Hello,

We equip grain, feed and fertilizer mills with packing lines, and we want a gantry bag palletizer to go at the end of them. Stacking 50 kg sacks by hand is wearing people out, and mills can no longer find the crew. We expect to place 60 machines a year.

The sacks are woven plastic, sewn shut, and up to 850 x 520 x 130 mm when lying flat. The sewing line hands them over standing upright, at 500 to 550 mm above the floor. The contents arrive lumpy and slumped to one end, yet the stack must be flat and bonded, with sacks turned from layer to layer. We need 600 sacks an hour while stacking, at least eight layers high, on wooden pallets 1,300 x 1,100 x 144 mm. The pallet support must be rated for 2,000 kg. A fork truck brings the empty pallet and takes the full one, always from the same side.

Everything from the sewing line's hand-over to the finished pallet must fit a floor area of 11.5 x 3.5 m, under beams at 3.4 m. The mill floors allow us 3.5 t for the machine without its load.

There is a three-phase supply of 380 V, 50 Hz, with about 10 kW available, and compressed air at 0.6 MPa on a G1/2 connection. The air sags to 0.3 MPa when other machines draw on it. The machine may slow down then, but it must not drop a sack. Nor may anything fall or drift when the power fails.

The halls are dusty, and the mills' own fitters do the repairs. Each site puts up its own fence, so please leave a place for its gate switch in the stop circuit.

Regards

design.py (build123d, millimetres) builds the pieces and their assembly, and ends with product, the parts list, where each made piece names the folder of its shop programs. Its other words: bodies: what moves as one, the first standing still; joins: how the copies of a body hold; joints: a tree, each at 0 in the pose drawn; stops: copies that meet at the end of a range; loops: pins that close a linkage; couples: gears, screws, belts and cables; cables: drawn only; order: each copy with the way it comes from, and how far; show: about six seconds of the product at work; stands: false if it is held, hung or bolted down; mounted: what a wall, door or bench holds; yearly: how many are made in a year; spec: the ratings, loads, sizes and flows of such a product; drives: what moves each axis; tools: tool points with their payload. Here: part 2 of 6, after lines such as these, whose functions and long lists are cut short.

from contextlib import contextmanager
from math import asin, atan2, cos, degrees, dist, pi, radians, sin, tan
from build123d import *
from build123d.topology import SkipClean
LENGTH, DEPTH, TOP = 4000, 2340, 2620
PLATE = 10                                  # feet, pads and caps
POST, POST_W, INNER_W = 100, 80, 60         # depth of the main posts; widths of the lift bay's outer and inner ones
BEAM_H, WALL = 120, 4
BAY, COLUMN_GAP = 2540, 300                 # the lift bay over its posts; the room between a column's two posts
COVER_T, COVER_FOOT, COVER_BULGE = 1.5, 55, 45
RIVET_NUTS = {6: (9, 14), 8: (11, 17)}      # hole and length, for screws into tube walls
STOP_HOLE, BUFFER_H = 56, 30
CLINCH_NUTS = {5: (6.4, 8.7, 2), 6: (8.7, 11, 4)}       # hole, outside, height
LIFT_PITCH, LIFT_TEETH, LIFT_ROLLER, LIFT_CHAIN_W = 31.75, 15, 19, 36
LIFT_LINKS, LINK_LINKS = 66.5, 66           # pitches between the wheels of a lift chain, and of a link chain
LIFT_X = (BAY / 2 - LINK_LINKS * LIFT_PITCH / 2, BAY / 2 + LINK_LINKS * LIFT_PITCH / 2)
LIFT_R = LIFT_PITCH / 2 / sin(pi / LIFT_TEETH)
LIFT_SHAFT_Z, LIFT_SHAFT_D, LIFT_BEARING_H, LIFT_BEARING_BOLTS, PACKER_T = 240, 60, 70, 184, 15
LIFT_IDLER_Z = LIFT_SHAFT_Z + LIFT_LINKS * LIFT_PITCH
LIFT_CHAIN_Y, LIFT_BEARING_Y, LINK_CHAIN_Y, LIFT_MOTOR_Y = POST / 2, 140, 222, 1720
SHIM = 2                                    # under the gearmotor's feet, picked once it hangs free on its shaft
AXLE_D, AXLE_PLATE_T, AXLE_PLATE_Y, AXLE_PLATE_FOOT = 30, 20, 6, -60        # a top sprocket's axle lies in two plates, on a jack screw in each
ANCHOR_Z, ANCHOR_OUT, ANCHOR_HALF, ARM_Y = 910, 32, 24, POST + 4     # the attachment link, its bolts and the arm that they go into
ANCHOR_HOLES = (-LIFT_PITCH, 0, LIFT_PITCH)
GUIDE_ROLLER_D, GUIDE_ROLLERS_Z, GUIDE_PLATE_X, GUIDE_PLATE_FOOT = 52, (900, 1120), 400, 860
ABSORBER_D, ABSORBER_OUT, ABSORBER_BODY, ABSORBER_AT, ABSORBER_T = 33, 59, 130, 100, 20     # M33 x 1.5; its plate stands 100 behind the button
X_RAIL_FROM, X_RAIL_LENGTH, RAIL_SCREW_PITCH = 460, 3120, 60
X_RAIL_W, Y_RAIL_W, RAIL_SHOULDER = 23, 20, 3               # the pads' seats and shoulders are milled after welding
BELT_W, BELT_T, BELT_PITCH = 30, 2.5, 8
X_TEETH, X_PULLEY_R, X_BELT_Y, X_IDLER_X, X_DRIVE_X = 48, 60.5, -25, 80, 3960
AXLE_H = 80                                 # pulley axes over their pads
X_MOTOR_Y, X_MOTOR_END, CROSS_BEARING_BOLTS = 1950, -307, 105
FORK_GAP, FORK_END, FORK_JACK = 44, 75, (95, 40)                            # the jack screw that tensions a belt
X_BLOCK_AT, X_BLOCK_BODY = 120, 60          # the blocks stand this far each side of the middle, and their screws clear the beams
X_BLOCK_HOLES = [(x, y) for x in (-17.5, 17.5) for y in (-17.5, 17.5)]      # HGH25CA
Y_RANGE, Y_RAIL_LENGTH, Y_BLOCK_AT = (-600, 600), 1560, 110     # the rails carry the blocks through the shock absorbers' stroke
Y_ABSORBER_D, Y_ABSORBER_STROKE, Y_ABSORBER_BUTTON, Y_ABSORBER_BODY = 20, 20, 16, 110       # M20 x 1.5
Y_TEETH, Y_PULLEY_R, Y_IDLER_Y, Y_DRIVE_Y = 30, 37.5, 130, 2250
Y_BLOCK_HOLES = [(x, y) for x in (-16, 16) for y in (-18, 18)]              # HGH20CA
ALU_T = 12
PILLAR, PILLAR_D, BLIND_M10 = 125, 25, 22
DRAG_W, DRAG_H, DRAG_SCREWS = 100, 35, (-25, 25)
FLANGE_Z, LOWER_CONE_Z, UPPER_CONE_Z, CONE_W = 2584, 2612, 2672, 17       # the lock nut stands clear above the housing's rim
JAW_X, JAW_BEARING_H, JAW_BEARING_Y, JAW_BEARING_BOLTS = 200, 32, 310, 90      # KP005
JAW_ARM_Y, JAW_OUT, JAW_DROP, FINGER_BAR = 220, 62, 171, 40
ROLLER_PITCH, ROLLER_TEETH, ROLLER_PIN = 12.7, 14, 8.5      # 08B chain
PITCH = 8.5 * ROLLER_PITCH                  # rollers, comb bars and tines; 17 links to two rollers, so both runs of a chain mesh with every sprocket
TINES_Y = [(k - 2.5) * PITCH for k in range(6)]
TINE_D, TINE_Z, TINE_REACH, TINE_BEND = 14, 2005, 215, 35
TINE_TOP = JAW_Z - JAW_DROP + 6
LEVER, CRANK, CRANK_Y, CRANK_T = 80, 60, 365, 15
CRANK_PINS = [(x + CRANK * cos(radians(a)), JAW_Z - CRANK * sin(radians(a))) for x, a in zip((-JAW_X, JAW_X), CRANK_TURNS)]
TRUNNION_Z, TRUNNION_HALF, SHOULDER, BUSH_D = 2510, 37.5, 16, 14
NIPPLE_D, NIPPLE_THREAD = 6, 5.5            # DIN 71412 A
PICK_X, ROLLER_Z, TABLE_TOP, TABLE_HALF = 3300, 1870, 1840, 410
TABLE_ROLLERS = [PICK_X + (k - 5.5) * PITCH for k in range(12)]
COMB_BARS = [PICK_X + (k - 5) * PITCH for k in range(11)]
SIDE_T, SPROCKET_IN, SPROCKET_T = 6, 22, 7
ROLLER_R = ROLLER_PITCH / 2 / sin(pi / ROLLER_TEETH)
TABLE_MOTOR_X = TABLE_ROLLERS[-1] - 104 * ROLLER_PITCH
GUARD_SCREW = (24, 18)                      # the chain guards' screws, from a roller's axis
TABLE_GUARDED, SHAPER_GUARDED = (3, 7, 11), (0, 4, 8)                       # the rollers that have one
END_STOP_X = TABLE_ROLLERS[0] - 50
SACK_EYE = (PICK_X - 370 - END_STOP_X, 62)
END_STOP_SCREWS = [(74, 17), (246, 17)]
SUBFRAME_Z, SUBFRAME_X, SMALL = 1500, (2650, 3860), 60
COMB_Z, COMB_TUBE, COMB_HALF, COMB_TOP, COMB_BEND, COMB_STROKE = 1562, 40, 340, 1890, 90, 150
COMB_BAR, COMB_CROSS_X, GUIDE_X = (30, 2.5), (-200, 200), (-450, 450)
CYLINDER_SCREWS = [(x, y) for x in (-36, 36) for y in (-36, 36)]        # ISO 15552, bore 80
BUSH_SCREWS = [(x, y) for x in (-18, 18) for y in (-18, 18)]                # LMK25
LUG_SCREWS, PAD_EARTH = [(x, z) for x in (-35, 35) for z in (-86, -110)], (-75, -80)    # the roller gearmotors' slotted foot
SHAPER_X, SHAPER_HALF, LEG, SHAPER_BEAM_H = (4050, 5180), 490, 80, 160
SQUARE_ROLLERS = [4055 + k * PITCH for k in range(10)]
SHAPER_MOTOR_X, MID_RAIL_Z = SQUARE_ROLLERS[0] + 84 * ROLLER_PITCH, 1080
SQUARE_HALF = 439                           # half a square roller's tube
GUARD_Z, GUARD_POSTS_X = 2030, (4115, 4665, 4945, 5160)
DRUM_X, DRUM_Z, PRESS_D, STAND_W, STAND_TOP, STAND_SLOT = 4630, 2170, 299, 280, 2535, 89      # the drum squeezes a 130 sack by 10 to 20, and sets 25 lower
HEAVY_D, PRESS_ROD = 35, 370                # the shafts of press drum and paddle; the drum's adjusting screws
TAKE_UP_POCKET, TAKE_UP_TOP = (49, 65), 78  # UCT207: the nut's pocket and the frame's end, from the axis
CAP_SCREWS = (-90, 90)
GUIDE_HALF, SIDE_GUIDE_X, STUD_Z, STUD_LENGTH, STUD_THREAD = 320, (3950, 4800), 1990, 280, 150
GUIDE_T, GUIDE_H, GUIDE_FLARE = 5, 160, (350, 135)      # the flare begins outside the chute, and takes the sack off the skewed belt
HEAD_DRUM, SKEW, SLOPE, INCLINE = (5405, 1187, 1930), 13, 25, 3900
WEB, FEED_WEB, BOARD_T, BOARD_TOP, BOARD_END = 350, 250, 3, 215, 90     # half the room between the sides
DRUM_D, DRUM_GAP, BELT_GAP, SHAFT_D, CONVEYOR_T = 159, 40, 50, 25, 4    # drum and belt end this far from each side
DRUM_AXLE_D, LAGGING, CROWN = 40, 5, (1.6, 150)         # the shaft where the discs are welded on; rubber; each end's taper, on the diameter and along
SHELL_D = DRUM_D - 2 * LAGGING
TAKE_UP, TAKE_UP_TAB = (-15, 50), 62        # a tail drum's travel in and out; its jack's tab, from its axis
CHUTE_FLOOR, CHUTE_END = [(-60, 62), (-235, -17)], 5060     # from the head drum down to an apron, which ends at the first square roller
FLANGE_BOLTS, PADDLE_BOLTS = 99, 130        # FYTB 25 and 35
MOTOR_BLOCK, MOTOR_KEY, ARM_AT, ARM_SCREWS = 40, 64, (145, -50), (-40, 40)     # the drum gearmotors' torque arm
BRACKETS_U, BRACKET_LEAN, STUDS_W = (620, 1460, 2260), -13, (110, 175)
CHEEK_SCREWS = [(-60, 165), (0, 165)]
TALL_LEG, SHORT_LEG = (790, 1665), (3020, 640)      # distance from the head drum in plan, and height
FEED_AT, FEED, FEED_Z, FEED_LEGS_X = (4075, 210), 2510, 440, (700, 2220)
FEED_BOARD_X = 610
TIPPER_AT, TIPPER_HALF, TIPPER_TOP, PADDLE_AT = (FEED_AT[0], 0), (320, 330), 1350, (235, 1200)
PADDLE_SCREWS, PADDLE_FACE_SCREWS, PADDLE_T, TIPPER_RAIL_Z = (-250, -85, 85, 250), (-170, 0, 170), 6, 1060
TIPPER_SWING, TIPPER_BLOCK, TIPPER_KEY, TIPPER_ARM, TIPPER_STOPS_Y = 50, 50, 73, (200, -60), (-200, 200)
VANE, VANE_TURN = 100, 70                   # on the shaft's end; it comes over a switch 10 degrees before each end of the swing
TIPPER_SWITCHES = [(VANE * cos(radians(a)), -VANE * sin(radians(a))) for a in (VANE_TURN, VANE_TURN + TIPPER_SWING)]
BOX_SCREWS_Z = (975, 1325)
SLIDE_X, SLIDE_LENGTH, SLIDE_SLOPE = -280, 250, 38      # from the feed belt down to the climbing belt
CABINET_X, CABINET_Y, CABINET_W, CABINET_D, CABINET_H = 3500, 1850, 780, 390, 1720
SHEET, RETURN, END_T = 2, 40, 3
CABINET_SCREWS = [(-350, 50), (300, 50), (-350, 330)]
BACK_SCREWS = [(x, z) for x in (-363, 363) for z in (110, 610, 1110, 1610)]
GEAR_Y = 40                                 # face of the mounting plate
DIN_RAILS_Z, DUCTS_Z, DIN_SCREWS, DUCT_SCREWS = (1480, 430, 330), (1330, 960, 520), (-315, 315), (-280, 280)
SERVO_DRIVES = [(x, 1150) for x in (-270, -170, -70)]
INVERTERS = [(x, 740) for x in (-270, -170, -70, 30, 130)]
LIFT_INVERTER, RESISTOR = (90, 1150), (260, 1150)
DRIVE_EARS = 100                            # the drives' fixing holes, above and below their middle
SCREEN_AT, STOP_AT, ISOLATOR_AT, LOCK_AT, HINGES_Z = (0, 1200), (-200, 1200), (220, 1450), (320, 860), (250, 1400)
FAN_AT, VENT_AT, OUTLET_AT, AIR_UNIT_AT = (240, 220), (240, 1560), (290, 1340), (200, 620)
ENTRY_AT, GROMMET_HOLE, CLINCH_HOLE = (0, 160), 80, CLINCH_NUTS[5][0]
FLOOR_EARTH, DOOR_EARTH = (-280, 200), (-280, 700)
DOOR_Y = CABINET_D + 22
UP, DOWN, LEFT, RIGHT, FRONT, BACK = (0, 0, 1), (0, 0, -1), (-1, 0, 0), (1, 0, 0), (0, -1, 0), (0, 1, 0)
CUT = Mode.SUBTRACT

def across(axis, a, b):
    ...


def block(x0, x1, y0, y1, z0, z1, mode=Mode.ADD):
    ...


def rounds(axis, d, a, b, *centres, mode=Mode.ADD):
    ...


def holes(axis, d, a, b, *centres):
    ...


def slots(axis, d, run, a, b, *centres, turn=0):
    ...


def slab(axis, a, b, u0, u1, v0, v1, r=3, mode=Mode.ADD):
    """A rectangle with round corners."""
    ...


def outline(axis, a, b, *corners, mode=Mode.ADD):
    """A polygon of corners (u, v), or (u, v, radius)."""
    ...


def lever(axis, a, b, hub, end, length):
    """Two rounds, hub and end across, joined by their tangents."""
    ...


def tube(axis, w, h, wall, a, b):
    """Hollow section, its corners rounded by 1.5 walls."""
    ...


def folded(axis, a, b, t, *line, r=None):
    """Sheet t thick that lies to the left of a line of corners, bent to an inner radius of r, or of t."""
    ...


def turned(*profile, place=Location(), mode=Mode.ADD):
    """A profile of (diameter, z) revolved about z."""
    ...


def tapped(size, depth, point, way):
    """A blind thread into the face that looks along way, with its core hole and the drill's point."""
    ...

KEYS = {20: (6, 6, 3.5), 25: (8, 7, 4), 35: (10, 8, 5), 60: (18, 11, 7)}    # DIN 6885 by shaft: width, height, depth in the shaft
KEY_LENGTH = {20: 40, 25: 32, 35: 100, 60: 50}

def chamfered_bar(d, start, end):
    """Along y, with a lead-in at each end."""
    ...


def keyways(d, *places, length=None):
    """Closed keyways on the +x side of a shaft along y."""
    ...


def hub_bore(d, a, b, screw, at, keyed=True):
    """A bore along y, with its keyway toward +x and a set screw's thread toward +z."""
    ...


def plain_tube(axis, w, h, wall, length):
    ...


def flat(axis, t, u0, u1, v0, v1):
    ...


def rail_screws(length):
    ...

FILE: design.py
def make_jaw_crank():
    with BuildPart() as p:
        lever("Y", -CRANK_T / 2, CRANK_T / 2, 48, 28, CRANK)
        holes("Y", SHAFT_D, -CRANK_T / 2, CRANK_T / 2)
        holes("Y", 10, -CRANK_T / 2, CRANK_T / 2, (CRANK, 0))
        holes("Z", 8, -27, 27)
    return p.part


def make_jaw_link():
    length = dist(*CRANK_PINS)
    with BuildPart() as p:
        lever("Y", 0, CRANK_T, 30, 30, length)
        holes("Y", BUSH_D, 0, CRANK_T, (0, 0), (length, 0))
    return p.part


def make_finger_bar():
    with BuildPart() as p:
        tube("Y", FINGER_BAR, FINGER_BAR, 3, TINES_Y[0] - 30, TINES_Y[-1] + 30)
        holes("Z", TINE_D + 0.2, -FINGER_BAR / 2, FINGER_BAR / 2, *[(0, y) for y in TINES_Y])
    return p.part


def make_tine():
    drop = TINE_TOP - TINE_Z
    with BuildPart() as p:
        with BuildLine(Plane.XZ):
            FilletPolyline((0, 0), (0, -drop), (TINE_REACH, -drop), radius=TINE_BEND)
        with BuildSketch():
            Circle(TINE_D / 2)
        sweep()
        chamfer(p.faces().filter_by(GeomType.PLANE).edges(), 1)
    return p.part


# ---- Roller table

def make_table_beam():
    return plain_tube("X", POST_W, BEAM_H, WALL, LENGTH - BAY + POST_W)


def make_motor_pad():
    with BuildPart() as p:
        slab("Y", -PLATE, 0, -92, 52, -122, -37)
        holes("Y", 8, -PLATE, 0, *LUG_SCREWS)
        holes("Y", 6, -PLATE, 0, PAD_EARTH)
    return p.part


def guard_screws(guarded):
    return [(k * PITCH + GUARD_SCREW[0], GUARD_SCREW[1]) for k in guarded]


def roller_side(rollers, guarded, threads=()):
    """A comb of tabs, one for each roller's end screw."""
    with BuildPart() as p:
        slab("Y", -SIDE_T / 2, SIDE_T / 2, rollers[0] - 35, rollers[-1] + 35, TABLE_TOP - 40 - ROLLER_Z, 25)
        for x in rollers[:-1]:
            slab("Y", -SIDE_T / 2, SIDE_T / 2, x + 35, x + PITCH - 35, TABLE_TOP - ROLLER_Z, 40, 3, CUT)
        holes("Y", 9, -SIDE_T / 2, SIDE_T / 2, *[(x, 0) for x in rollers])
        holes("Y", 5.5, -SIDE_T / 2, SIDE_T / 2, *guard_screws(guarded))
        if threads:
            holes("Y", 5, -SIDE_T / 2, SIDE_T / 2, *threads)
    return p.part


def make_table_side():
    return roller_side([x - TABLE_ROLLERS[0] for x in TABLE_ROLLERS], TABLE_GUARDED, [(END_STOP_X - TABLE_ROLLERS[0] + x, z) for x, z in END_STOP_SCREWS])


def chain_guard(start, end, motor, guarded):
    """It covers a roller chain and keeps it down on the sprockets; from the first roller and the side's inner face."""
    with BuildPart() as p:
        folded("X", start, end, SHEET, (0, 11), (0, 39), (-30, 39), (-30, 24))
        slab("Y", -SHEET, 0, motor - 25, motor + 25, 0, 24, 3, CUT)
        holes("Y", CLINCH_HOLE, -SHEET, 0, *guard_screws(guarded))
    return p.part


def make_table_chain_guard():
    motor = TABLE_MOTOR_X - TABLE_ROLLERS[0]
    return chain_guard(motor - 45, TABLE_ROLLERS[-1] - TABLE_ROLLERS[0] + 40, motor, TABLE_GUARDED)


def make_end_stop():
    half = TABLE_HALF + 3
    with BuildPart() as p:
        folded("Z", 9, 85, 3, (305, half), (0, half), (0, -half), (305, -half))
        slab("X", 0, 3, 8 - half, half - 8, 0, 42, 2, CUT)        # over the chain
        holes("Y", 12.5, TABLE_HALF, half, SACK_EYE)
        holes("Y", 5.5, -half, half, *END_STOP_SCREWS)
    return p.part


def make_table_hanger():
    return plain_tube("Z", COMB_TUBE, COMB_TUBE, 3, TABLE_TOP - BEAM_H - SUBFRAME_Z - SMALL)


def make_subframe_rail():
    return plain_tube("X", SMALL, SMALL, 3, SUBFRAME_X[1] - SUBFRAME_X[0])


def make_subframe_tie():
    return plain_tube("Y", SMALL, SMALL, 3, 2 * TABLE_HALF + POST_W - SMALL)


def make_cylinder_plate():
    with BuildPart() as p:
        slab("Z", -ALU_T, 0, GUIDE_X[0] - 45, GUIDE_X[1] + 45, -55, 55)
        holes("Z", 45.5, -ALU_T, 0)
        holes("Z", 11, -ALU_T, 0, *CYLINDER_SCREWS)
        holes("Z", 28, -ALU_T, 0, *[(x, 0) for x in GUIDE_X])
        holes("Z", 5, -ALU_T, 0, *[(g + x, y) for g in GUIDE_X for x, y in BUSH_SCREWS])
    return p.part


def make_comb_rail():
    return plain_tube("X", COMB_TUBE, COMB_TUBE, 3, COMB_BARS[-1] - COMB_BARS[0] + 40)


def make_comb_tie():
    return plain_tube("Y", COMB_TUBE, COMB_TUBE, 3, 2 * COMB_HALF - COMB_TUBE)


def make_comb_spine():
    with BuildPart() as p:
        slab("Z", 0, ALU_T, GUIDE_X[0] - 30, GUIDE_X[1] + 30, -35, 35)
        holes("Z", 21, 0, ALU_T)
        holes("Z", 11, 0, ALU_T, *[(x, 0) for x in GUIDE_X])
    return p.part


COMB_RISE = COMB_TOP - COMB_BAR[0] / 2 - COMB_Z - COMB_TUBE


def make_comb_bar():
    size, wall = COMB_BAR
    with BuildPart() as p:
        with BuildLine(Plane.YZ):
            FilletPolyline((-COMB_HALF, 0), (-COMB_HALF, COMB_RISE), (COMB_HALF, COMB_RISE), (COMB_HALF, 0), radius=COMB_BEND)
        with BuildSketch():
            with Locations((0, -COMB_HALF)):
                RectangleRounded(size, size, 1.5 * wall)
                RectangleRounded(size - 2 * wall, size - 2 * wall, 0.5 * wall, mode=CUT)
        sweep()
    return p.part


def make_guide_rod():
    with BuildPart() as p:
        rounds("Z", 25, -350, 0)
        tapped(10, BLIND_M10, (0, 0, 0), UP)
    return p.part


# ---- Shaper

def make_leg_foot():
    with BuildPart() as p:
        slab("Z", 0, PLATE, -42, 95, -42, 42, 6)
        holes("Z", 14, 0, PLATE, (75, 0))       # M12 anchor
    return p.part


SHAPER_LENGTH = SHAPER_X[1] - SHAPER_X[0]


def make_shaper_leg():
    return plain_tube("Z", LEG, LEG, 3, TABLE_TOP - SHAPER_BEAM_H - PLATE)


def make_shaper_beam():
    return plain_tube("X", LEG, SHAPER_BEAM_H, WALL, SHAPER_LENGTH)


def make_shaper_tie():
    return plain_tube("Y", 60, LEG, 3, 2 * SHAPER_HALF)


def make_shaper_rail():
    return plain_tube("X", 60, LEG, 3, SHAPER_LENGTH - 2 * LEG)


def make_shaper_side():
    return roller_side([x - SQUARE_ROLLERS[0] for x in SQUARE_ROLLERS], SHAPER_GUARDED)


def make_shaper_chain_guard():
    motor = SHAPER_MOTOR_X - SQUARE_ROLLERS[0]
    return chain_guard(-40, motor + 45, motor, SHAPER_GUARDED)


def make_guard_post():
    return plain_tube("Z", 40, 40, 3, GUARD_Z - TABLE_TOP)


def make_stud_post():
    with BuildPart() as p:
        block(-20, 20, -20, 20, 0, GUARD_Z - TABLE_TOP)
        holes("Y", 17, -20, 20, (0, STUD_Z - TABLE_TOP))
    return p.part


def make_guard_rail():
    return plain_tube("X", 40, 40, 3, SHAPER_LENGTH)


def stud(length):
    with BuildPart() as p:
        rounds("Y", 16, 0, length)
    return p.part


def make_guide_stud():
    return stud(STUD_LENGTH)        # its outer end is threaded M16


def make_side_guide():
    length = SIDE_GUIDE_X[1] - SIDE_GUIDE_X[0]
    with BuildPart() as p:
        folded("Z", -GUIDE_H / 2, GUIDE_H / 2, GUIDE_T, (0, 0), (length, 0), (length + GUIDE_FLARE[0], GUIDE_FLARE[1]))
    return p.part


def make_drum_stand():
    foot = GUARD_Z + 40 - STAND_TOP
    with BuildPart() as p:
        slab("Y", -6, 6, -STAND_W / 2, STAND_W / 2, foot, 0, 2)
        slab("Y", -6, 6, -STAND_SLOT / 2, STAND_SLOT / 2, foot + 20, 20, 6, CUT)
        for x in CAP_SCREWS:
            tapped(6, 14, (x, 0, 0), UP)
    return p.part


def make_stand_cap():
    with BuildPart() as p:
        slab("Z", 0, PLATE, -STAND_W / 2, STAND_W / 2, -25, 25)
        holes("Z", 17, 0, PLATE)
        holes("Z", 6.6, 0, PLATE, *[(x, 0) for x in CAP_SCREWS])
    return p.part


def make_square_tube():
    return plain_tube("Y", 60, 60, 3, 2 * SQUARE_HALF)


# (diameter, z) from the tube's end outward. The seat takes a 6202 bearing; it lies under the thick collar, away from both welds.
# The plate wheel is flush with the hub's end and is welded on that face, inside the chain.
HUB_END, HUB_COLLAR = SHAPER_HALF - SPROCKET_IN - SQUARE_HALF + SPROCKET_T / 2, 12
HUB_OUTSIDE = [(51.8, -12), (53.8, -11), (53.8, 0), (60, 0), (60, HUB_COLLAR), (42, HUB_COLLAR), (42, HUB_END - 0.5), (41, HUB_END)]
HUB_SEAT = 34.98        # N7, for a turning outer ring
HUB_INSIDE = [(36, HUB_END), (36, HUB_COLLAR + 1), (HUB_SEAT, HUB_COLLAR), (HUB_SEAT, HUB_COLLAR - 11), (28, HUB_COLLAR - 11), (28, -12)]
AXLE_HALF, AXLE_SHOULDER, AXLE_THREAD = SHAPER_HALF - SIDE_T, SQUARE_HALF + HUB_COLLAR - 11, 16
AXLE_END = [(20, AXLE_SHOULDER), (15, AXLE_SHOULDER), (15, AXLE_HALF - 0.5), (14, AXLE_HALF)]
SPACER_AT, SPACER_TUBE, SPACER_PLAY = SQUARE_HALF + HUB_COLLAR, (16, 20), 0.5       # from each inner ring to the side; it keeps the roller's sprocket in line


def make_roller_hub():
    with BuildPart() as p:
        turned(*HUB_OUTSIDE, *HUB_INSIDE)
    return p.part


def make_roller_axle():
    with BuildPart() as p:
        turned((0, -AXLE_HALF), *[(d, -z) for d, z in AXLE_END[::-1]], *AXLE_END, (0, AXLE_HALF))
        tapped(8, AXLE_THREAD, (0, 0, AXLE_HALF), UP)
        tapped(8, AXLE_THREAD, (0, 0, -AXLE_HALF), DOWN)
    return p.part


def make_roller_spacer():
    return ring(*SPACER_TUBE, AXLE_HALF - SPACER_AT - SPACER_PLAY)


def drum_disc(d, bore):
    with BuildPart() as p:
        rounds("Y", d - 2 * WALL - 0.2, -4, 4)
        holes("Y", bore + 0.2, -4, 4)
        holes("Y", 10, -4, 4, (0.3 * d, 0), (-0.3 * d, 0))      # vents for welding
    return p.part


def make_press_shell():
    half = WEB - DRUM_GAP
    with BuildPart() as p:
        rounds("Y", PRESS_D, -half, half)
        holes("Y", PRESS_D - 2 * WALL, -half, half)
    return p.part


def make_press_disc():
    return drum_disc(PRESS_D, HEAVY_D)


STAND_Y = SHAPER_HALF + LEG - 20


def make_press_shaft():
    """Bright h9 bar, as set-screw bearings take it; 30 MPa at the discs for each kN of pressing."""
    with BuildPart() as p:
        chamfered_bar(HEAVY_D, -STAND_Y - 30, STAND_Y + 30)
    return p.part


# ---- Belt conveyors: x runs from the head drum toward the tail, z is square to the belt

BOARD_FACE = WEB + BOARD_T
OUTBOARD = BOARD_T + MOTOR_BLOCK            # from a side's inner face to the gearmotor's
INCLINE_KEY_Y, FEED_KEY_Y = WEB + OUTBOARD + MOTOR_KEY, FEED_WEB + OUTBOARD + MOTOR_KEY


def crowned(d, web):
    """(diameter, y) along a drum that tapers at both ends, so that the belt keeps to its middle."""
    half, (less, run) = web - DRUM_GAP, CROWN
    return [(d - less, -half), (d, run - half), (d, half - run), (d - less, half)]


def drum_shell(web):
    half, bore = web - DRUM_GAP, SHELL_D - 2 * WALL
    with BuildPart() as p:
        turned(*crowned(SHELL_D, web), (bore, half), (bore, -half), place=Rot(-90, 0, 0))
    return p.part


def journal(web, reach):
    """(diameter, y) of a drum shaft from its end, reach beyond the gearmotor's face, to its thick middle."""
    end = web + OUTBOARD + reach
    return [(SHAFT_D - 2, end), (SHAFT_D, end - 1), (SHAFT_D, web - 12), (DRUM_AXLE_D, web - 24)]


HEAD_REACH = 135


def drum_shaft(web, reach=0, key_at=None):
    """The strands' 2 kN bend it by 11 MPa at the discs' welds, and by 19 where the journals begin."""
    near, far = [(d, -y) for d, y in journal(web, 0)], journal(web, reach)
    with BuildPart() as p:
        turned((0, near[0][1]), *near, *far[::-1], (0, far[0][1]), place=Rot(-90, 0, 0))
        if key_at:
            keyways(SHAFT_D, key_at)
    return p.part


def make_incline_shell():
    return drum_shell(WEB)


def make_feed_shell():
    return drum_shell(FEED_WEB)


def make_drum_disc():
    return drum_disc(SHELL_D, DRUM_AXLE_D)


def make_incline_head_shaft():
    return drum_shaft(WEB, HEAD_REACH, INCLINE_KEY_Y)


def make_feed_head_shaft():
    return drum_shaft(FEED_WEB, HEAD_REACH, FEED_KEY_Y)


def make_incline_tail_shaft():
    return drum_shaft(WEB)


def make_feed_tail_shaft():
    return drum_shaft(FEED_WEB)


def conveyor_side(length, top, screws=()):
    half, foot = length / 2, -DRUM_D / 2 - 0.5
    with BuildPart() as p:
        folded("X", -half - BOARD_END, half + BOARD_END, BOARD_T, (-25, top - BOARD_T), (-BOARD_T, top - BOARD_T), (-BOARD_T, foot), (25, foot), r=2 * BOARD_T)
        slots("Y", 28, 2 * BOARD_END + 30, -BOARD_T, 0, (-half - BOARD_END, 0), (half + BOARD_END, 0))
        slots("Y", 11, TAKE_UP[1] - TAKE_UP[0], -BOARD_T, 0, *[(s * (half + sum(TAKE_UP) / 2), t * FLANGE_BOLTS / 2) for s in (-1, 1) for t in (-1, 1)])
        if screws:
            holes("Y", 6.6, -BOARD_T, 0, *[(s * (half - x), z) for s in (-1, 1) for x, z in screws])
    return p.part


def slider_bed(length, web):
    top = DRUM_D / 2 - 0.2
    with BuildPart() as p:
        folded("X", 110, length - 110, SHEET, (web, top - 35), (web, top), (-web, top), (-web, top - 35), r=2 * SHEET)
    return p.part


def make_incline_side():
    return conveyor_side(INCLINE, BOARD_TOP, CHEEK_SCREWS)


def make_feed_side():
    return conveyor_side(FEED, DRUM_D / 2)


def make_incline_bed():
    return slider_bed(INCLINE, WEB)


def make_feed_bed():
    return slider_bed(FEED, FEED_WEB)


def make_belt_guide():
    """It lies beside the feed belt, lower than its face, and bears its edge while the paddle pushes"""
    with BuildPart() as p:
        block(0, 600, -20, 20, 0, 3)
    return p.part


def make_incline_tie():
    return plain_tube("Y", 40, 40, 3, 2 * WEB)


def make_feed_tie():
    return plain_tube("Y", 40, 40, 3, 2 * FEED_WEB)


def make_incline_leg_tie():
    return plain_tube("Y", 40, 40, 3, 2 * (WEB + BOARD_T))


def make_feed_leg_tie():
    return plain_tube("Y", 40, 40, 3, 2 * (FEED_WEB + BOARD_T))


def make_nut_plate():
    half = PLATE / 2
    with BuildPart() as p:
        slab("Y", -half, half, -32, 22, -64, 64)
        slots("Y", 28, 60, -half, half, (30, 0))
        holes("Y", 10, -half, half, (0, -FLANGE_BOLTS / 2), (0, FLANGE_BOLTS / 2))
    return p.part


def torque_block(deep):
    with BuildPart() as p:
        block(-60, 60, -deep, 0, -20, 20)
        holes("Y", 8, -deep, 0, *[(x, 0) for x in ARM_SCREWS])
        holes("Z", 6, -20, 20, (0, -MOTOR_BLOCK / 2))       # earth
    return p.part


def make_motor_block():
    return torque_block(MOTOR_BLOCK)


def make_tall_leg():
    return plain_tube("Z", LEG, LEG, 3, TALL_LEG[1] - PLATE)


def make_short_leg():
    return plain_tube("Z", LEG, LEG, 3, SHORT_LEG[1] - PLATE)


def make_feed_leg():
    return plain_tube("Z", LEG, LEG, 3, FEED_Z + 60 - PLATE)


def make_board_bracket():
    with BuildPart() as p:
        tube("Z", 50, 30, 2.5, -170, 290)
        holes("Y", 16.2, -15, 15, *[(0, w) for w in STUDS_W])
    return p.part


def make_bracket_pad():
    with BuildPart() as p:
        slab("Y", 0, 8, -25, 25, STUDS_W[0] - 25, STUDS_W[1] + 22)
        holes("Y", 16.2, 0, 8, *[(0, w) for w in STUDS_W])
    return p.part


def make_bracket_stud():
    return stud(135)


def make_chute_cheek():
    foot = CHUTE_FLOOR[1][1]
    with BuildPart() as p:
        outline("Y", -1.5, 1.5, (-350, foot, 3), (-350, 80, 10), (20, 330, 10), (110, 130, 10), (-55, 100, 10), (-55, foot, 3))
        holes("Y", 6.6, -1.5, 1.5, *[(q.X, q.Z) for q in (Vector(x, 0, z).rotate(Axis.Y, SLOPE) for x, z in CHEEK_SCREWS)])
    return p.part


def make_chute_floor():
    half, (top, knee) = WEB - 3, CHUTE_FLOOR
    end, skew = (CHUTE_END - HEAD_DRUM[0]) / cos(radians(SKEW)), half * tan(radians(SKEW))
    with BuildPart() as p:
        folded("Y", -half, half, 3, (end - skew, knee[1]), knee, top)
        outline("Z", knee[1], knee[1] + 3, (end - skew, -half), (end + skew, half), (end - skew, half), mode=CUT)      # parallel to the rollers
    return p.part


def make_feed_board():
    knee, top = 220, 380
    lean = (top - knee) * tan(radians(10))
    with BuildPart() as p:
        folded("X", 0, FEED + 10 - FEED_BOARD_X, SHEET, (lean + 22, top), (lean, top), (0, knee), (0, 0), (22, 0))
    return p.part


# ---- Tipper

def make_tipper_post():
    return plain_tube("Z", SMALL, SMALL, 3, TIPPER_TOP - PLATE)


def make_tipper_box_post():
    with BuildPart() as p:
        tube("Z", SMALL, SMALL, 3, 0, TIPPER_TOP - PLATE)
        holes("X", RIVET_NUTS[6][0], 0, SMALL / 2, *[(0, z - PLATE) for z in BOX_SCREWS_Z])
    return p.part


def make_tipper_tie():
    return plain_tube("X", SMALL, SMALL, 3, 2 * TIPPER_HALF[0] - SMALL)


def make_tipper_rail():
    return plain_tube("Y", 40, 40, 3, 2 * TIPPER_HALF[1] - SMALL)


TIPPER_FACE = TIPPER_HALF[1] + SMALL / 2 + PLATE
PADDLE_KEY_Y, PADDLE_END = TIPPER_FACE + TIPPER_BLOCK + TIPPER_KEY, -TIPPER_FACE - 48


def make_tipper_plate():
    half = PLATE / 2
    with BuildPart() as p:
        slab("Y", -half, half, -85, TIPPER_HALF[0] + SMALL / 2 - PADDLE_AT[0] - 5, -270, 135)
        holes("Y", HEAVY_D + 5, -half, half)
        holes("Y", 12, -half, half, (0, -PADDLE_BOLTS / 2), (0, PADDLE_BOLTS / 2))
        holes("Y", 12.5, -half, half, *TIPPER_SWITCHES)
    return p.part


def make_tipper_block():
    return torque_block(TIPPER_BLOCK)


def make_vane():
    with BuildPart() as p:
        lever("Y", -4, 0, 36, 36, VANE)
        holes("Y", 9, -4, 0)
    return p.part


def make_tipper_slide():
    half = TIPPER_HALF[1] - SMALL / 2
    return flat("Z", 4, 0, SLIDE_LENGTH, -half, half)


def make_paddle_shaft():
    r = HEAVY_D / 2
    with BuildPart() as p:
        chamfered_bar(HEAVY_D, PADDLE_END, TIPPER_FACE + TIPPER_BLOCK + 157)
        keyways(HEAVY_D, PADDLE_KEY_Y)
        holes("Z", 10, -r, r, *[(0, y) for y in PADDLE_SCREWS])
        holes("X", 10, -r, r, *[(y, 0) for y in PADDLE_FACE_SCREWS])
        tapped(8, 16, (0, PADDLE_END, 0), FRONT)
    return p.part


def make_paddle():
    """It kicks the foot of an upright sack off the feed belt, so that it lies lengthwise on the climbing belt."""
    r = HEAVY_D / 2
    with BuildPart() as p:
        folded("Y", -280, 280, PADDLE_T, (-25, r), (r, r), (r, -615), (r + 18, -645))
        holes("Z", 10.5, 0, r + PADDLE_T, *[(0, y) for y in PADDLE_SCREWS])
        holes("X", 10.5, 0, r + PADDLE_T, *[(y, 0) for y in PADDLE_FACE_SCREWS])
    return p.part


# ---- Cabinet: x from its middle, y from its back, z from its underside

def make_cabinet_end():
    with BuildPart() as p:
        slab("Z", 0, END_T, -CABINET_W / 2, CABINET_W / 2, 0, CABINET_D, 4)
    return p.part


def make_cabinet_floor():
    with BuildPart() as p:
        slab("Z", 0, END_T, -CABINET_W / 2, CABINET_W / 2, 0, CABINET_D, 4)
        holes("Z", 9, 0, END_T, *CABINET_SCREWS)
        holes("Z", GROMMET_HOLE, 0, END_T, ENTRY_AT)
        holes("Z", 6, 0, END_T, FLOOR_EARTH)
    return p.part


def cabinet_side(s):
    edge = s * CABINET_W / 2
    line = [(edge - s * RETURN, 0), (edge, 0), (edge, CABINET_D), (edge - s * RETURN, CABINET_D)]
    folded("Z", END_T, CABINET_H - END_T, SHEET, *line[::s])
    holes("Y", CLINCH_HOLE, 0, SHEET, *[(x, z) for x, z in BACK_SCREWS if x * s > 0])


GRILLE_SCREWS = [(y + s * 70, z + s * 70) for y, z in (FAN_AT, VENT_AT) for s in (-1, 1)]
AIR_UNIT_SCREWS = [(AIR_UNIT_AT[0] + y, AIR_UNIT_AT[1]) for y in (-110, 110)]
SCREEN_SCREWS = [(SCREEN_AT[0] + x, SCREEN_AT[1]) for x in (-108, 108)]


def make_cabinet_fan_side():
    a, b = -CABINET_W / 2, SHEET - CABINET_W / 2
    with BuildPart() as p:
        cabinet_side(-1)
        for y, z in (FAN_AT, VENT_AT):
            slab("X", a, b, y - 62, y + 62, z - 62, z + 62, 3, CUT)
        holes("X", CLINCH_HOLE, a, b, *GRILLE_SCREWS, *AIR_UNIT_SCREWS)
    return p.part


def make_cabinet_cable_side():
    with BuildPart() as p:
        cabinet_side(1)
        holes("X", GROMMET_HOLE, CABINET_W / 2 - SHEET, CABINET_W / 2, OUTLET_AT)
    return p.part


def make_cabinet_strip():
    return flat("Y", SHEET, RETURN - CABINET_W / 2, CABINET_W / 2 - RETURN, 0, 80)


def make_back_panel():
    with BuildPart() as p:
        slab("Y", -COVER_T, 0, -374, 374, 70, CABINET_H - 70)
        holes("Y", 5.5, -COVER_T, 0, *BACK_SCREWS)
    return p.part


GEAR_SCREWS = [(x, z) for x in DIN_SCREWS for z in DIN_RAILS_Z] + [(x, z) for x in DUCT_SCREWS for z in DUCTS_Z]
GEAR_SCREWS += [(x, z + s * DRIVE_EARS) for x, z in (*SERVO_DRIVES, *INVERTERS, LIFT_INVERTER, RESISTOR) for s in (-1, 1)]


def make_mounting_plate():
    half = CABINET_W / 2 - SHEET
    with BuildPart() as p:
        folded("Z", 130, CABINET_H - 110, SHEET, (half, GEAR_Y - 28), (half, GEAR_Y), (-half, GEAR_Y), (-half, GEAR_Y - 28))
        holes("Y", CLINCH_HOLE, GEAR_Y - SHEET, GEAR_Y, *GEAR_SCREWS)
    return p.part


DOOR_HALF, DOOR_Z = CABINET_W / 2 - 5, (10, CABINET_H - 10)


def make_door():
    lip, (foot, top) = CABINET_D + 2, DOOR_Z
    with BuildPart() as p:
        folded("Z", foot + 6, top - 6, SHEET, (DOOR_HALF, lip), (DOOR_HALF, DOOR_Y), (-DOOR_HALF, DOOR_Y), (-DOOR_HALF, lip))
        folded("X", 6 - DOOR_HALF, DOOR_HALF - 6, SHEET, (lip, foot), (DOOR_Y, foot), (DOOR_Y, top), (lip, top))
        a, b, (x, z) = DOOR_Y - SHEET, DOOR_Y, SCREEN_AT
        slab("Y", a, b, x - 96, x + 96, z - 69, z + 69, 2, CUT)
        holes("Y", CLINCH_HOLE, a, b, *SCREEN_SCREWS)
        holes("Y", 6, a, b, DOOR_EARTH)
        holes("Y", 22.5, a, b, STOP_AT, ISOLATOR_AT, LOCK_AT)
    return p.part


def make_lock_cam():
    """Its leading wing is a ramp of 25 degrees, which draws the door in by 6 against the seal."""
    with BuildPart() as p:
        folded("X", -11, 50, 3, (0, -11), (0, 13), (-7, 28))
        block(-11, 16, -15, 0, 10, 35, CUT)
        slab("Y", -3, 0, -4.1, 4.1, -4.1, 4.1, 0, CUT)
    return p.part


# ======================================================================== bought pieces, to their catalogue sizes
# ---- Fasteners

FLATS = {6: 10, 8: 13, 10: 16, 12: 18, 16: 24, 20: 30}


def hexagon(flats, a, b, mode=Mode.ADD):
    with BuildSketch(across("Z", a, b)) as section:
        RegularPolygon(flats / 2, 6, major_radius=False)
    extrude(section.sketch, b - a, mode=mode)


def make_screw(d, length):
    """ISO 4762"""
    head, key = {5: (8.5, 4), 6: (10, 5), 8: (13, 6), 10: (16, 8)}[d]
    with BuildPart() as p:
        turned((0, -length), (d, -length), (d, 0), (head, 0), (head, d), (0, d))
        hexagon(key, 0.45 * d, d, CUT)
    return p.part


def make_button_screw(d, length):
    """ISO 7380"""
    head, high, key = {5: (9.5, 2.75, 3), 6: (10.5, 3.3, 4), 8: (14, 4.4, 5)}[d]
    with BuildPart() as p:
        turned((0, -length), (d, -length), (d, 0), (head, 0), (head, 0.3 * high), (0.55 * head, high), (0, high))
        hexagon(key, 0.4 * high, high, CUT)
    return p.part


def make_bolt(d, length):
    """ISO 4017"""
    with BuildPart() as p:
        rounds("Z", d, -length, 0)
        hexagon(FLATS[d], 0, {10: 6.4, 12: 7.5, 16: 10, 20: 12.5}[d])
    return p.part


def make_set_screw(d, length):
    """ISO 4026"""
    with BuildPart() as p:
        rounds("Z", d, -length, 0)
        hexagon(d / 2, -0.45 * d, 0, CUT)
    return p.part


def make_nut(d, high, flats=None):
    """ISO 4032, ISO 4035"""
    with BuildPart() as p:
        hexagon(flats or FLATS[d], 0, high)
        holes("Z", d, 0, high)
    return p.part


def make_nylon_nut(d, high, collar):
    """ISO 10511"""
    with BuildPart() as p:
        hexagon(FLATS[d], 0, high)
        rounds("Z", 0.9 * FLATS[d], high, collar)
        holes("Z", d, 0, collar)
    return p.part


def make_washer(bore, outside, t):
    """ISO 7089"""
    return ring(bore, outside, t)


def make_rivet_nut(d):
    """Small head, flush with the wall; the bulge behind the wall is left out"""
    outside, length = RIVET_NUTS[d]
    with BuildPart() as p:
        turned((d + 0.6, 0), (outside, 0), (outside, -length), (d, -length), (d, -length / 2), (d + 0.6, -length / 2))
    return p.part


def make_clinch_nut(d):
    hole, outside, high = CLINCH_NUTS[d]
    with BuildPart() as p:
        turned((d, -0.9), (hole, -0.9), (hole, 0), (outside, 0), (outside, high), (d, high))
    return p.part


def make_shim():
    with BuildPart() as p:
        slab("Z", 0, SHIM, -28, 28, -28, 28, 4)
        slots("Z", 17, 40, 0, SHIM, (0, 20), turn=90)
    return p.part


def make_earth_stud():
    with BuildPart() as p:
        turned((0, 0), (6, 0), (6, 15.4), (4.8, 16), (0, 16))
    return p.part


def make_earth_lug():
    with BuildPart() as p:
        rounds("Z", 12, 0, 1.6)
        block(0, 22, -3, 3, 0, 1.6)
        holes("Z", 6.4, 0, 1.6)
    return p.part


def make_key(d, length=None):
    width, height, depth = KEYS[d]
    with BuildPart() as p:
        with BuildSketch(across("X", d / 2 - depth, d)):
            SlotOverall(length or KEY_LENGTH[d], width)
        extrude(amount=height)
    return p.part


def make_shoulder_screw():
    """ISO 7379; tightened on its shoulder, with thread locker"""
    with BuildPart() as p:
        turned((0, -16), (10, -16), (10, 0), (12, 0), (12, SHOULDER), (18, SHOULDER), (18, SHOULDER + 9), (0, SHOULDER + 9))
        hexagon(6, SHOULDER + 4, SHOULDER + 9, CUT)
    return p.part


def make_dowel():
    with BuildPart() as p:
        rounds("Z", 8, 0, 40)
    return p.part


def make_adjusting_screw():
    with BuildPart() as p:
        rounds("Z", 16, -PRESS_ROD, 0)
    return p.part


def make_lock_nut():
    with BuildPart() as p:
        turned((30, 0), (38, 0), (45, 2), (45, 9), (30, 9))
        with PolarLocations(22.5, 4):
            Box(4, 5, 20, mode=CUT)
    return p.part


def make_eye_bolt():
    with BuildPart() as p:
        turned((0, -17), (10, -17), (10, 0), (25, 0), (22, 8), (0, 8))
        rounds("Y", 45, -5, 5, (0, 23))
        holes("Y", 25, -6, 6, (0, 23))
    return p.part

def make_grease_nipple():
    """DIN 71412 A"""
    with BuildPart() as p:
        turned((0, -NIPPLE_THREAD), (NIPPLE_D, -NIPPLE_THREAD), (NIPPLE_D, 3), (4.5, 5.5), (6.5, 7.5), (6.5, 8.5), (4.5, 10), (0, 10))
        hexagon(7, 0, 3)
    return p.part


def make_buffer():
    with BuildPart() as p:
        turned((0, -20), (8, -20), (8, 0), (30, 0), (30, BUFFER_H - 4), (24, BUFFER_H), (0, BUFFER_H))
    return p.part


def make_shock_absorber():
    """From its button backward; drawn with its rod out, in one piece"""
    out, end = -ABSORBER_OUT, -ABSORBER_OUT - ABSORBER_BODY
    with BuildPart() as p:
        turned((0, 0), (25, 0), (25, -8), (10, -8), (10, out), (ABSORBER_D, out), (ABSORBER_D, end), (0, end))
    return p.part


def make_y_shock_absorber():
    """From its button backward; drawn with its rod out, in one piece"""
    neck = -Y_ABSORBER_BUTTON
    out = neck - Y_ABSORBER_STROKE
    end = out - Y_ABSORBER_BODY
    with BuildPart() as p:
        turned((0, 0), (18, 0), (18, neck), (6, neck), (6, out), (Y_ABSORBER_D, out), (Y_ABSORBER_D, end), (0, end))
    return p.part


def make_absorber_nut():
    with BuildPart() as p:
        turned((ABSORBER_D, 0), (42, 0), (42, 7), (ABSORBER_D, 7))
        with PolarLocations(21, 4):
            Box(4, 5, 20, mode=CUT)
    return p.part


# ---- Bearings: units lie along y about the origin

def pillow_block(height, length, bolts, width, base, boss, boss_w, seat, hole):
    with BuildPart() as p:
        slab("Z", -height, base - height, -length / 2, length / 2, -width / 2, width / 2, width / 4)
        rounds("Y", boss, -boss_w / 2, boss_w / 2)
        outline("Y", 1 - boss_w / 2, boss_w / 2 - 1, (-boss / 2 - 2, base - height), (boss / 2 + 2, base - height), (boss / 2 - 2, 0), (2 - boss / 2, 0))
        holes("Y", seat + 0.1, -width, width)
        holes("Z", hole, -height, base - height, (-bolts / 2, 0), (bolts / 2, 0))
    return p.part


def insert_ring(bore, outside, back, front, screw):
    with BuildPart() as p:
        rounds("Y", outside, -back, front)
        hub_bore(bore, -back, front, screw, front - screw / 2 - 1.5, keyed=False)
    return p.part


def make_lift_bearing():
    return pillow_block(LIFT_BEARING_H, 241, LIFT_BEARING_BOLTS, 70, 25, 135, 50, 82, 20)


def make_lift_bearing_ring():
    return insert_ring(LIFT_SHAFT_D, 82, 25, 40, 10)


def make_cross_bearing():
    return pillow_block(AXLE_H, 140, CROSS_BEARING_BOLTS, 50, 15, 68, 26, 38, 12)


def make_insert_ring():
    return insert_ring(SHAFT_D, 38, 13, 22, 6)


def make_jaw_bearing():
    return pillow_block(JAW_BEARING_H, 112, JAW_BEARING_BOLTS, 20, 10, 60, 18, 38, 9)


def make_jaw_bearing_ring():
    return insert_ring(SHAFT_D, 38, 9, 18, 6)


def make_flange_bearing():
    with BuildPart() as p:
        outline("Y", -14, 0, (-36, 0, 30), (-12, -65, 10), (12, -65, 10), (36, 0, 30), (12, 65, 10), (-12, 65, 10))
        rounds("Y", 62, -14, 13)
        holes("Y", 38.1, -14, 13)
        holes("Y", 12, -14, 0, (0, -FLANGE_BOLTS / 2), (0, FLANGE_BOLTS / 2))
    return p.part


def make_heavy_ring():
    return insert_ring(HEAVY_D, 50, 15, 26, 8)


def make_paddle_bearing():
    with BuildPart() as p:
        outline("Y", -16, 0, (-49, 0, 42), (-13, -80, 12), (13, -80, 12), (49, 0, 42), (13, 80, 12), (-13, 80, 12))
        rounds("Y", 82, -16, 15)
        holes("Y", 50.1, -16, 15)
        holes("Y", 14, -16, 0, (0, -PADDLE_BOLTS / 2), (0, PADDLE_BOLTS / 2))
    return p.part


def make_take_up_bearing():
    with BuildPart() as p:
        slab("Y", -15, 15, -51, 51, -51, 40, 4)
        block(-32, 32, -15, 15, 40, TAKE_UP_TOP)
        for s in (-1, 1):
            block(s * (STAND_SLOT / 2 - 0.2), s * 52, -6.2, 6.2, -51, 40, CUT)
        holes("Y", 50.1, -15, 15)
        block(-18.5, 18.5, -15, 15, *TAKE_UP_POCKET, CUT)
        holes("Z", 22, TAKE_UP_POCKET[1], TAKE_UP_TOP)
    return p.part


def ring(bore, outside, width):
    with BuildPart() as p:
        rounds("Z", outside, 0, width)
        holes("Z", bore, 0, width)
    return p.part


def make_plain_bush():
    return ring(12.04, BUSH_D + 0.04, CRANK_T)


def make_roller_bearing_outer():
    return ring(21.5, 35, 11)


def make_roller_bearing_inner():
    return ring(15, 21.4, 11)


def make_bearing_cup():
    with BuildPart() as p:
        turned((45, 0), (55, 0), (55, 13), (51, 13))
    return p.part


def make_bearing_cone():
    with BuildPart() as p:
        turned((30, 1), (45.4, 1), (50.9, 13), (42, 13), (42, CONE_W), (30, CONE_W))
    return p.part


def make_shaft_seal():
    return ring(40, 55, 7)


def make_guide_roller():
    with BuildPart() as p:
        turned((24.1, 2), (GUIDE_ROLLER_D, 2), (GUIDE_ROLLER_D, 42), (80, 42), (80, 48), (24.1, 48))       # the flange runs 2 clear of the post
    return p.part


def make_guide_roller_stud():
    with BuildPart() as p:
        turned((0, -30), (16, -30), (16, 0), (32, 0), (32, 1.9), (24, 1.9), (24, 48.1), (32, 48.1), (32, 51), (0, 51))
        hexagon(8, 45, 51, CUT)
    return p.part


def make_linear_bush():
    with BuildPart() as p:
        slab("Z", -8, 0, -24, 24, -24, 24, 4)
        rounds("Z", 40, -59, 0)
        holes("Z", 25.04, -59, 0)
        holes("Z", 5.5, -8, 0, *BUSH_SCREWS)
    return p.part


# ---- Profile rails, along x

def rail_section(a, b, width, high, play=0.0, mode=Mode.ADD):
    w, top = width / 2 + play, high + play
    half = [(w, 0), (w, 0.25 * high), (w - 3, 0.4 * high), (w - 3, 0.6 * high), (w, 0.75 * high), (w, top)]
    outline("X", a, b, *half, *[(-y, z) for y, z in half[::-1]], mode=mode)


def rail(length, width, high, hole, head, sunk):
    places = [(x, 0) for x in rail_screws(length)]
    with BuildPart() as p:
        rail_section(0, length, width, high)
        holes("Z", hole, 0, high, *places)
        holes("Z", head, high - sunk, high, *places)
    return p.part


def runner(length, width, high, rail_w, rail_h, size, deep, pattern):
    with BuildPart() as p:
        block(12 - length / 2, length / 2 - 12, -width / 2, width / 2, 5, high)
        block(-length / 2, length / 2, 1 - width / 2, width / 2 - 1, 5.5, high - 1)      # end caps and wipers
        rail_section(-length, length, rail_w, rail_h, 0.04, CUT)
        holes("Z", size, high - deep, high, *pattern)
    return p.part


def make_x_rail():
    return rail(X_RAIL_LENGTH, X_RAIL_W, 22, 7, 11, 9)


def make_x_block():
    return runner(X_BLOCK_BODY + 24, 48, 40, X_RAIL_W, 22, 6, 8, X_BLOCK_HOLES)


def make_y_rail():
    return rail(Y_RAIL_LENGTH, Y_RAIL_W, 17.5, 6, 9.5, 8.5)


def make_y_block():
    return runner(77.5, 44, 30, Y_RAIL_W, 17.5, 5, 6, [(y, x) for x, y in Y_BLOCK_HOLES])


# ---- Belts and chains: wheels lie along y, loops run toward +x from the origin

def toothed(a, b, count, *flank):
    """A wheel with a gap toward +x; flank lists (radius, half the gap's width) from the root out."""
    gap = [(r, -w) for r, w in flank[::-1]] + list(flank)
    turns = [2 * pi * k / count for k in range(count)]
    outline("Y", a, b, *[(r * cos(t) - w * sin(t), r * sin(t) + w * cos(t)) for t in turns for r, w in gap])


def timing_wheel(teeth, r):
    toothed(-16.5, 16.5, teeth, (r - 3.4, 1.3), (r - 0.1, 2.7))
    for s in (-1, 1):
        rounds("Y", 2 * r + 10, s * 16.5, s * 19)


def drive_pulley(teeth, r, bore):
    with BuildPart() as p:
        timing_wheel(teeth, r)
        rounds("Y", bore + 26, 19, 33)
        hub_bore(bore, -19, 33, 6, 26)
    return p.part


def idler_pulley(teeth, r):
    with BuildPart() as p:
        timing_wheel(teeth, r)
        holes("Y", 26.1, -19, 19)
    return p.part


def make_x_pulley():
    return drive_pulley(X_TEETH, X_PULLEY_R, SHAFT_D)


def make_y_pulley():
    return drive_pulley(Y_TEETH, Y_PULLEY_R, 20)


def make_x_idler():
    return idler_pulley(X_TEETH, X_PULLEY_R)


def make_y_idler():
    return idler_pulley(Y_TEETH, Y_PULLEY_R)


def make_idler_bush():
    with BuildPart() as p:
        rounds("Y", 26, -FORK_GAP / 2, FORK_GAP / 2)
        for s in (-1, 1):
            rounds("Y", 30, s * 19.2, s * FORK_GAP / 2)
        holes("Y", 12.1, -FORK_GAP / 2, FORK_GAP / 2)
    return p.part


def endless(centres, r, t, width):
    with BuildPart() as p:
        with BuildSketch(Plane.XZ):
            with Locations((centres / 2, 0)):
                SlotCenterToCenter(centres, 2 * (r + t))
                SlotCenterToCenter(centres, 2 * r, mode=CUT)
        extrude(amount=width / 2, both=True)
    return p.part


def make_x_belt():
    return endless(X_DRIVE_X - X_IDLER_X, X_PULLEY_R, BELT_T, BELT_W)       # open-ended between its two clamps; drawn endless and without teeth


def make_y_belt():
    return endless(Y_DRIVE_Y - Y_IDLER_Y, Y_PULLEY_R, BELT_T, BELT_W)      # its teeth left out


def make_incline_belt():
    return endless(INCLINE, DRUM_D / 2, CONVEYOR_T, 2 * (WEB - BELT_GAP))


def make_feed_belt():
    return endless(FEED, DRUM_D / 2, CONVEYOR_T, 2 * (FEED_WEB - BELT_GAP))


def lagging(web):
    with BuildPart() as p:
        turned(*crowned(DRUM_D, web), *crowned(SHELL_D + 0.1, web)[::-1], place=Rot(-90, 0, 0))
    return p.part


def make_incline_lagging():
    return lagging(WEB)


def make_feed_lagging():
    return lagging(FEED_WEB)


def sprocket(teeth, r, roller, width, y=0):
    toothed(y - width / 2, y + width / 2, teeth, (r - roller / 2, 0.3 * roller), (r, 0.58 * roller), (r + 0.36 * roller, 0.76 * roller))


def make_lift_sprocket():
    with BuildPart() as p:
        sprocket(LIFT_TEETH, LIFT_R, LIFT_ROLLER, 18)
        rounds("Y", 92, 9, 44)
        hub_bore(LIFT_SHAFT_D, -9, 44, 10, 31)
    return p.part


def make_top_sprocket():
    with BuildPart() as p:
        sprocket(LIFT_TEETH, LIFT_R, LIFT_ROLLER, 18)
        rounds("Y", 92, -18, 18)
        holes("Y", 44.1, -18, 18)
    return p.part


def make_top_sprocket_bush():
    near, far = AXLE_PLATE_Y + AXLE_PLATE_T - LIFT_CHAIN_Y, POST - LIFT_CHAIN_Y
    with BuildPart() as p:
        rounds("Y", 44, -20, 20)
        rounds("Y", 52, near, -18.2)
        rounds("Y", 52, 18.2, far)
        holes("Y", AXLE_D + 0.1, near, far)
    return p.part


def make_roller_sprocket():
    with BuildPart() as p:
        sprocket(ROLLER_TEETH, ROLLER_R, ROLLER_PIN, SPROCKET_T)
        holes("Y", 42.1, -4, 4)
    return p.part


def make_motor_sprocket():
    with BuildPart() as p:
        sprocket(ROLLER_TEETH, ROLLER_R, ROLLER_PIN, SPROCKET_T)
        rounds("Y", 42, 3.5, 20)
        hub_bore(SHAFT_D, -4, 20, 6, 14)
    return p.part


def roller_chain(centres, links, teeth, r, roller, inside, width, phase):
    """links pitches lie along each straight run; the first roller stands phase of a pitch past the first wheel's top. One rigid loop"""
    def at(s, out):
        s %= 2 * links + teeth
        way = 1 if s < links + teeth / 2 else -1
        s -= 0 if way > 0 else links + teeth / 2
        turn = max(s - links, 0) * 2 * pi / teeth
        return centres / 2 + way * (centres * (min(s / links, 1) - 0.5) + (r + out) * sin(turn)), way * (r + out) * cos(turn)

    pins = [k + phase for k in range(round(2 * links) + teeth)]
    rim, eye = (Pos(centres / 2, 0) * SlotCenterToCenter(centres, 2 * (r + way * 0.69 * roller)).wire() for way in (1, -1))
    cheek = Solid.extrude(Face(rim, [eye]), (0, 0, (width - inside) / 2))
    rollers = [Solid.extrude(Face(Pos(*at(s, 0), -inside / 2) * Wire.make_circle(roller / 2)), (0, 0, inside)) for s in pins]
    with BuildPart() as p, SkipClean():
        add(Plane.XZ * (Pos(0, 0, inside / 2) * cheek).fuse(Pos(0, 0, -width / 2) * cheek, *rollers, glue=True), clean=False)
    return p.part


def links_over(centres, pitch):
    return round(centres / pitch)


def make_lift_chain():
    return roller_chain(LIFT_IDLER_Z - LIFT_SHAFT_Z, LIFT_LINKS, LIFT_TEETH, LIFT_R, LIFT_ROLLER, 19.6, LIFT_CHAIN_W, 0.5)


def make_attachment_link():
    """Two long outer plates on the chain, with a distance sleeve at each bolt."""
    bolts = [(ANCHOR_OUT, z) for z in ANCHOR_HOLES]
    with BuildPart() as p:
        for s in (-1, 1):
            slab("Y", s * LIFT_CHAIN_W / 2, s * ANCHOR_HALF, -13, ANCHOR_OUT + 13, -46, 46, 12)
        rounds("Y", 20, -LIFT_CHAIN_W / 2, LIFT_CHAIN_W / 2, *bolts)
        holes("Y", 10.5, -ANCHOR_HALF, ANCHOR_HALF, *bolts)
    return p.part


def make_link_chain():
    return roller_chain(LIFT_X[1] - LIFT_X[0], LINK_LINKS, LIFT_TEETH, LIFT_R, LIFT_ROLLER, 19.6, LIFT_CHAIN_W, 0.75)


def conveyor_chain(centres):
    return roller_chain(centres, links_over(centres, ROLLER_PITCH), ROLLER_TEETH, ROLLER_R, ROLLER_PIN, 7.8, 14, 0.5)


def make_table_chain():
    return conveyor_chain(TABLE_ROLLERS[-1] - TABLE_MOTOR_X)


def make_shaper_chain():
    return conveyor_chain(SHAPER_MOTOR_X - SQUARE_ROLLERS[0])


def make_table_roller():
    near, far = 12 - TABLE_HALF, TABLE_HALF - 42
    with BuildPart() as p:
        rounds("Y", 60, near, far)
        holes("Y", 56, near + 14, far - 14)
        rounds("Y", 42, far, TABLE_HALF - 12)
        sprocket(ROLLER_TEETH, ROLLER_R, ROLLER_PIN, SPROCKET_T, TABLE_HALF - SPROCKET_IN)
        holes("Y", 15.1, -TABLE_HALF, TABLE_HALF)
    return p.part


def make_table_roller_axle():
    half = TABLE_HALF - SIDE_T
    with BuildPart() as p:
        rounds("Y", 15, -half, half)
        for s in (-1, 1):
            rounds("Y", 20, s * (half - 5.8), s * half)
            holes("Y", 8, s * (half - 18), s * half)
    return p.part


def drag_chain(r, lower, upper, keep):
    """Its loop lies toward -x; the fixed end's screws are at the origin, the moving end's two radii higher."""
    bend, half, high = -lower, DRAG_W / 2, DRAG_H / 2
    end, rise = bend + upper, 2 * r
    centre = (bend, high + r)
    with BuildPart() as p:
        for a, b in ((-half, 6 - half), (half - 6, half)):
            rounds("Y", rise + DRAG_H, a, b, centre)
            holes("Y", rise - DRAG_H, a, b, centre)
            block(bend, bend + rise, a, b, 0, rise + DRAG_H, CUT)
            block(bend, 20, a, b, 0, DRAG_H)
            block(bend, end + 20, a, b, rise, rise + DRAG_H)
        bars = [Pos(x, 0, high) for x in range(-60, round(bend), -50)] + [Pos(end - x, 0, high + rise) for x in range(60, round(upper), 50)]
        bars += [Pos(centre[0], 0, centre[1]) * Rot(0, a, 0) * Pos(0, 0, r) for a in range(-170, 0, 20)]
        with Locations(*[bar * Pos(0, 0, s * (high - 2.5)) for bar in bars for s in (-1, 1)]):
            Box(30, DRAG_W - 12, 4)
        for x, z in ((0, 0), (end, rise)):
            block(x - 20, x + 20, -half, half, z, z + 4)
            holes("Z", 6.6, z, z + 4, *[(x, y) for y in DRAG_SCREWS])
        split(bisect_by=Plane.XY.offset(DRAG_H + (0.1 if keep == Keep.BOTTOM else 0.2)), keep=keep)
    return p.part
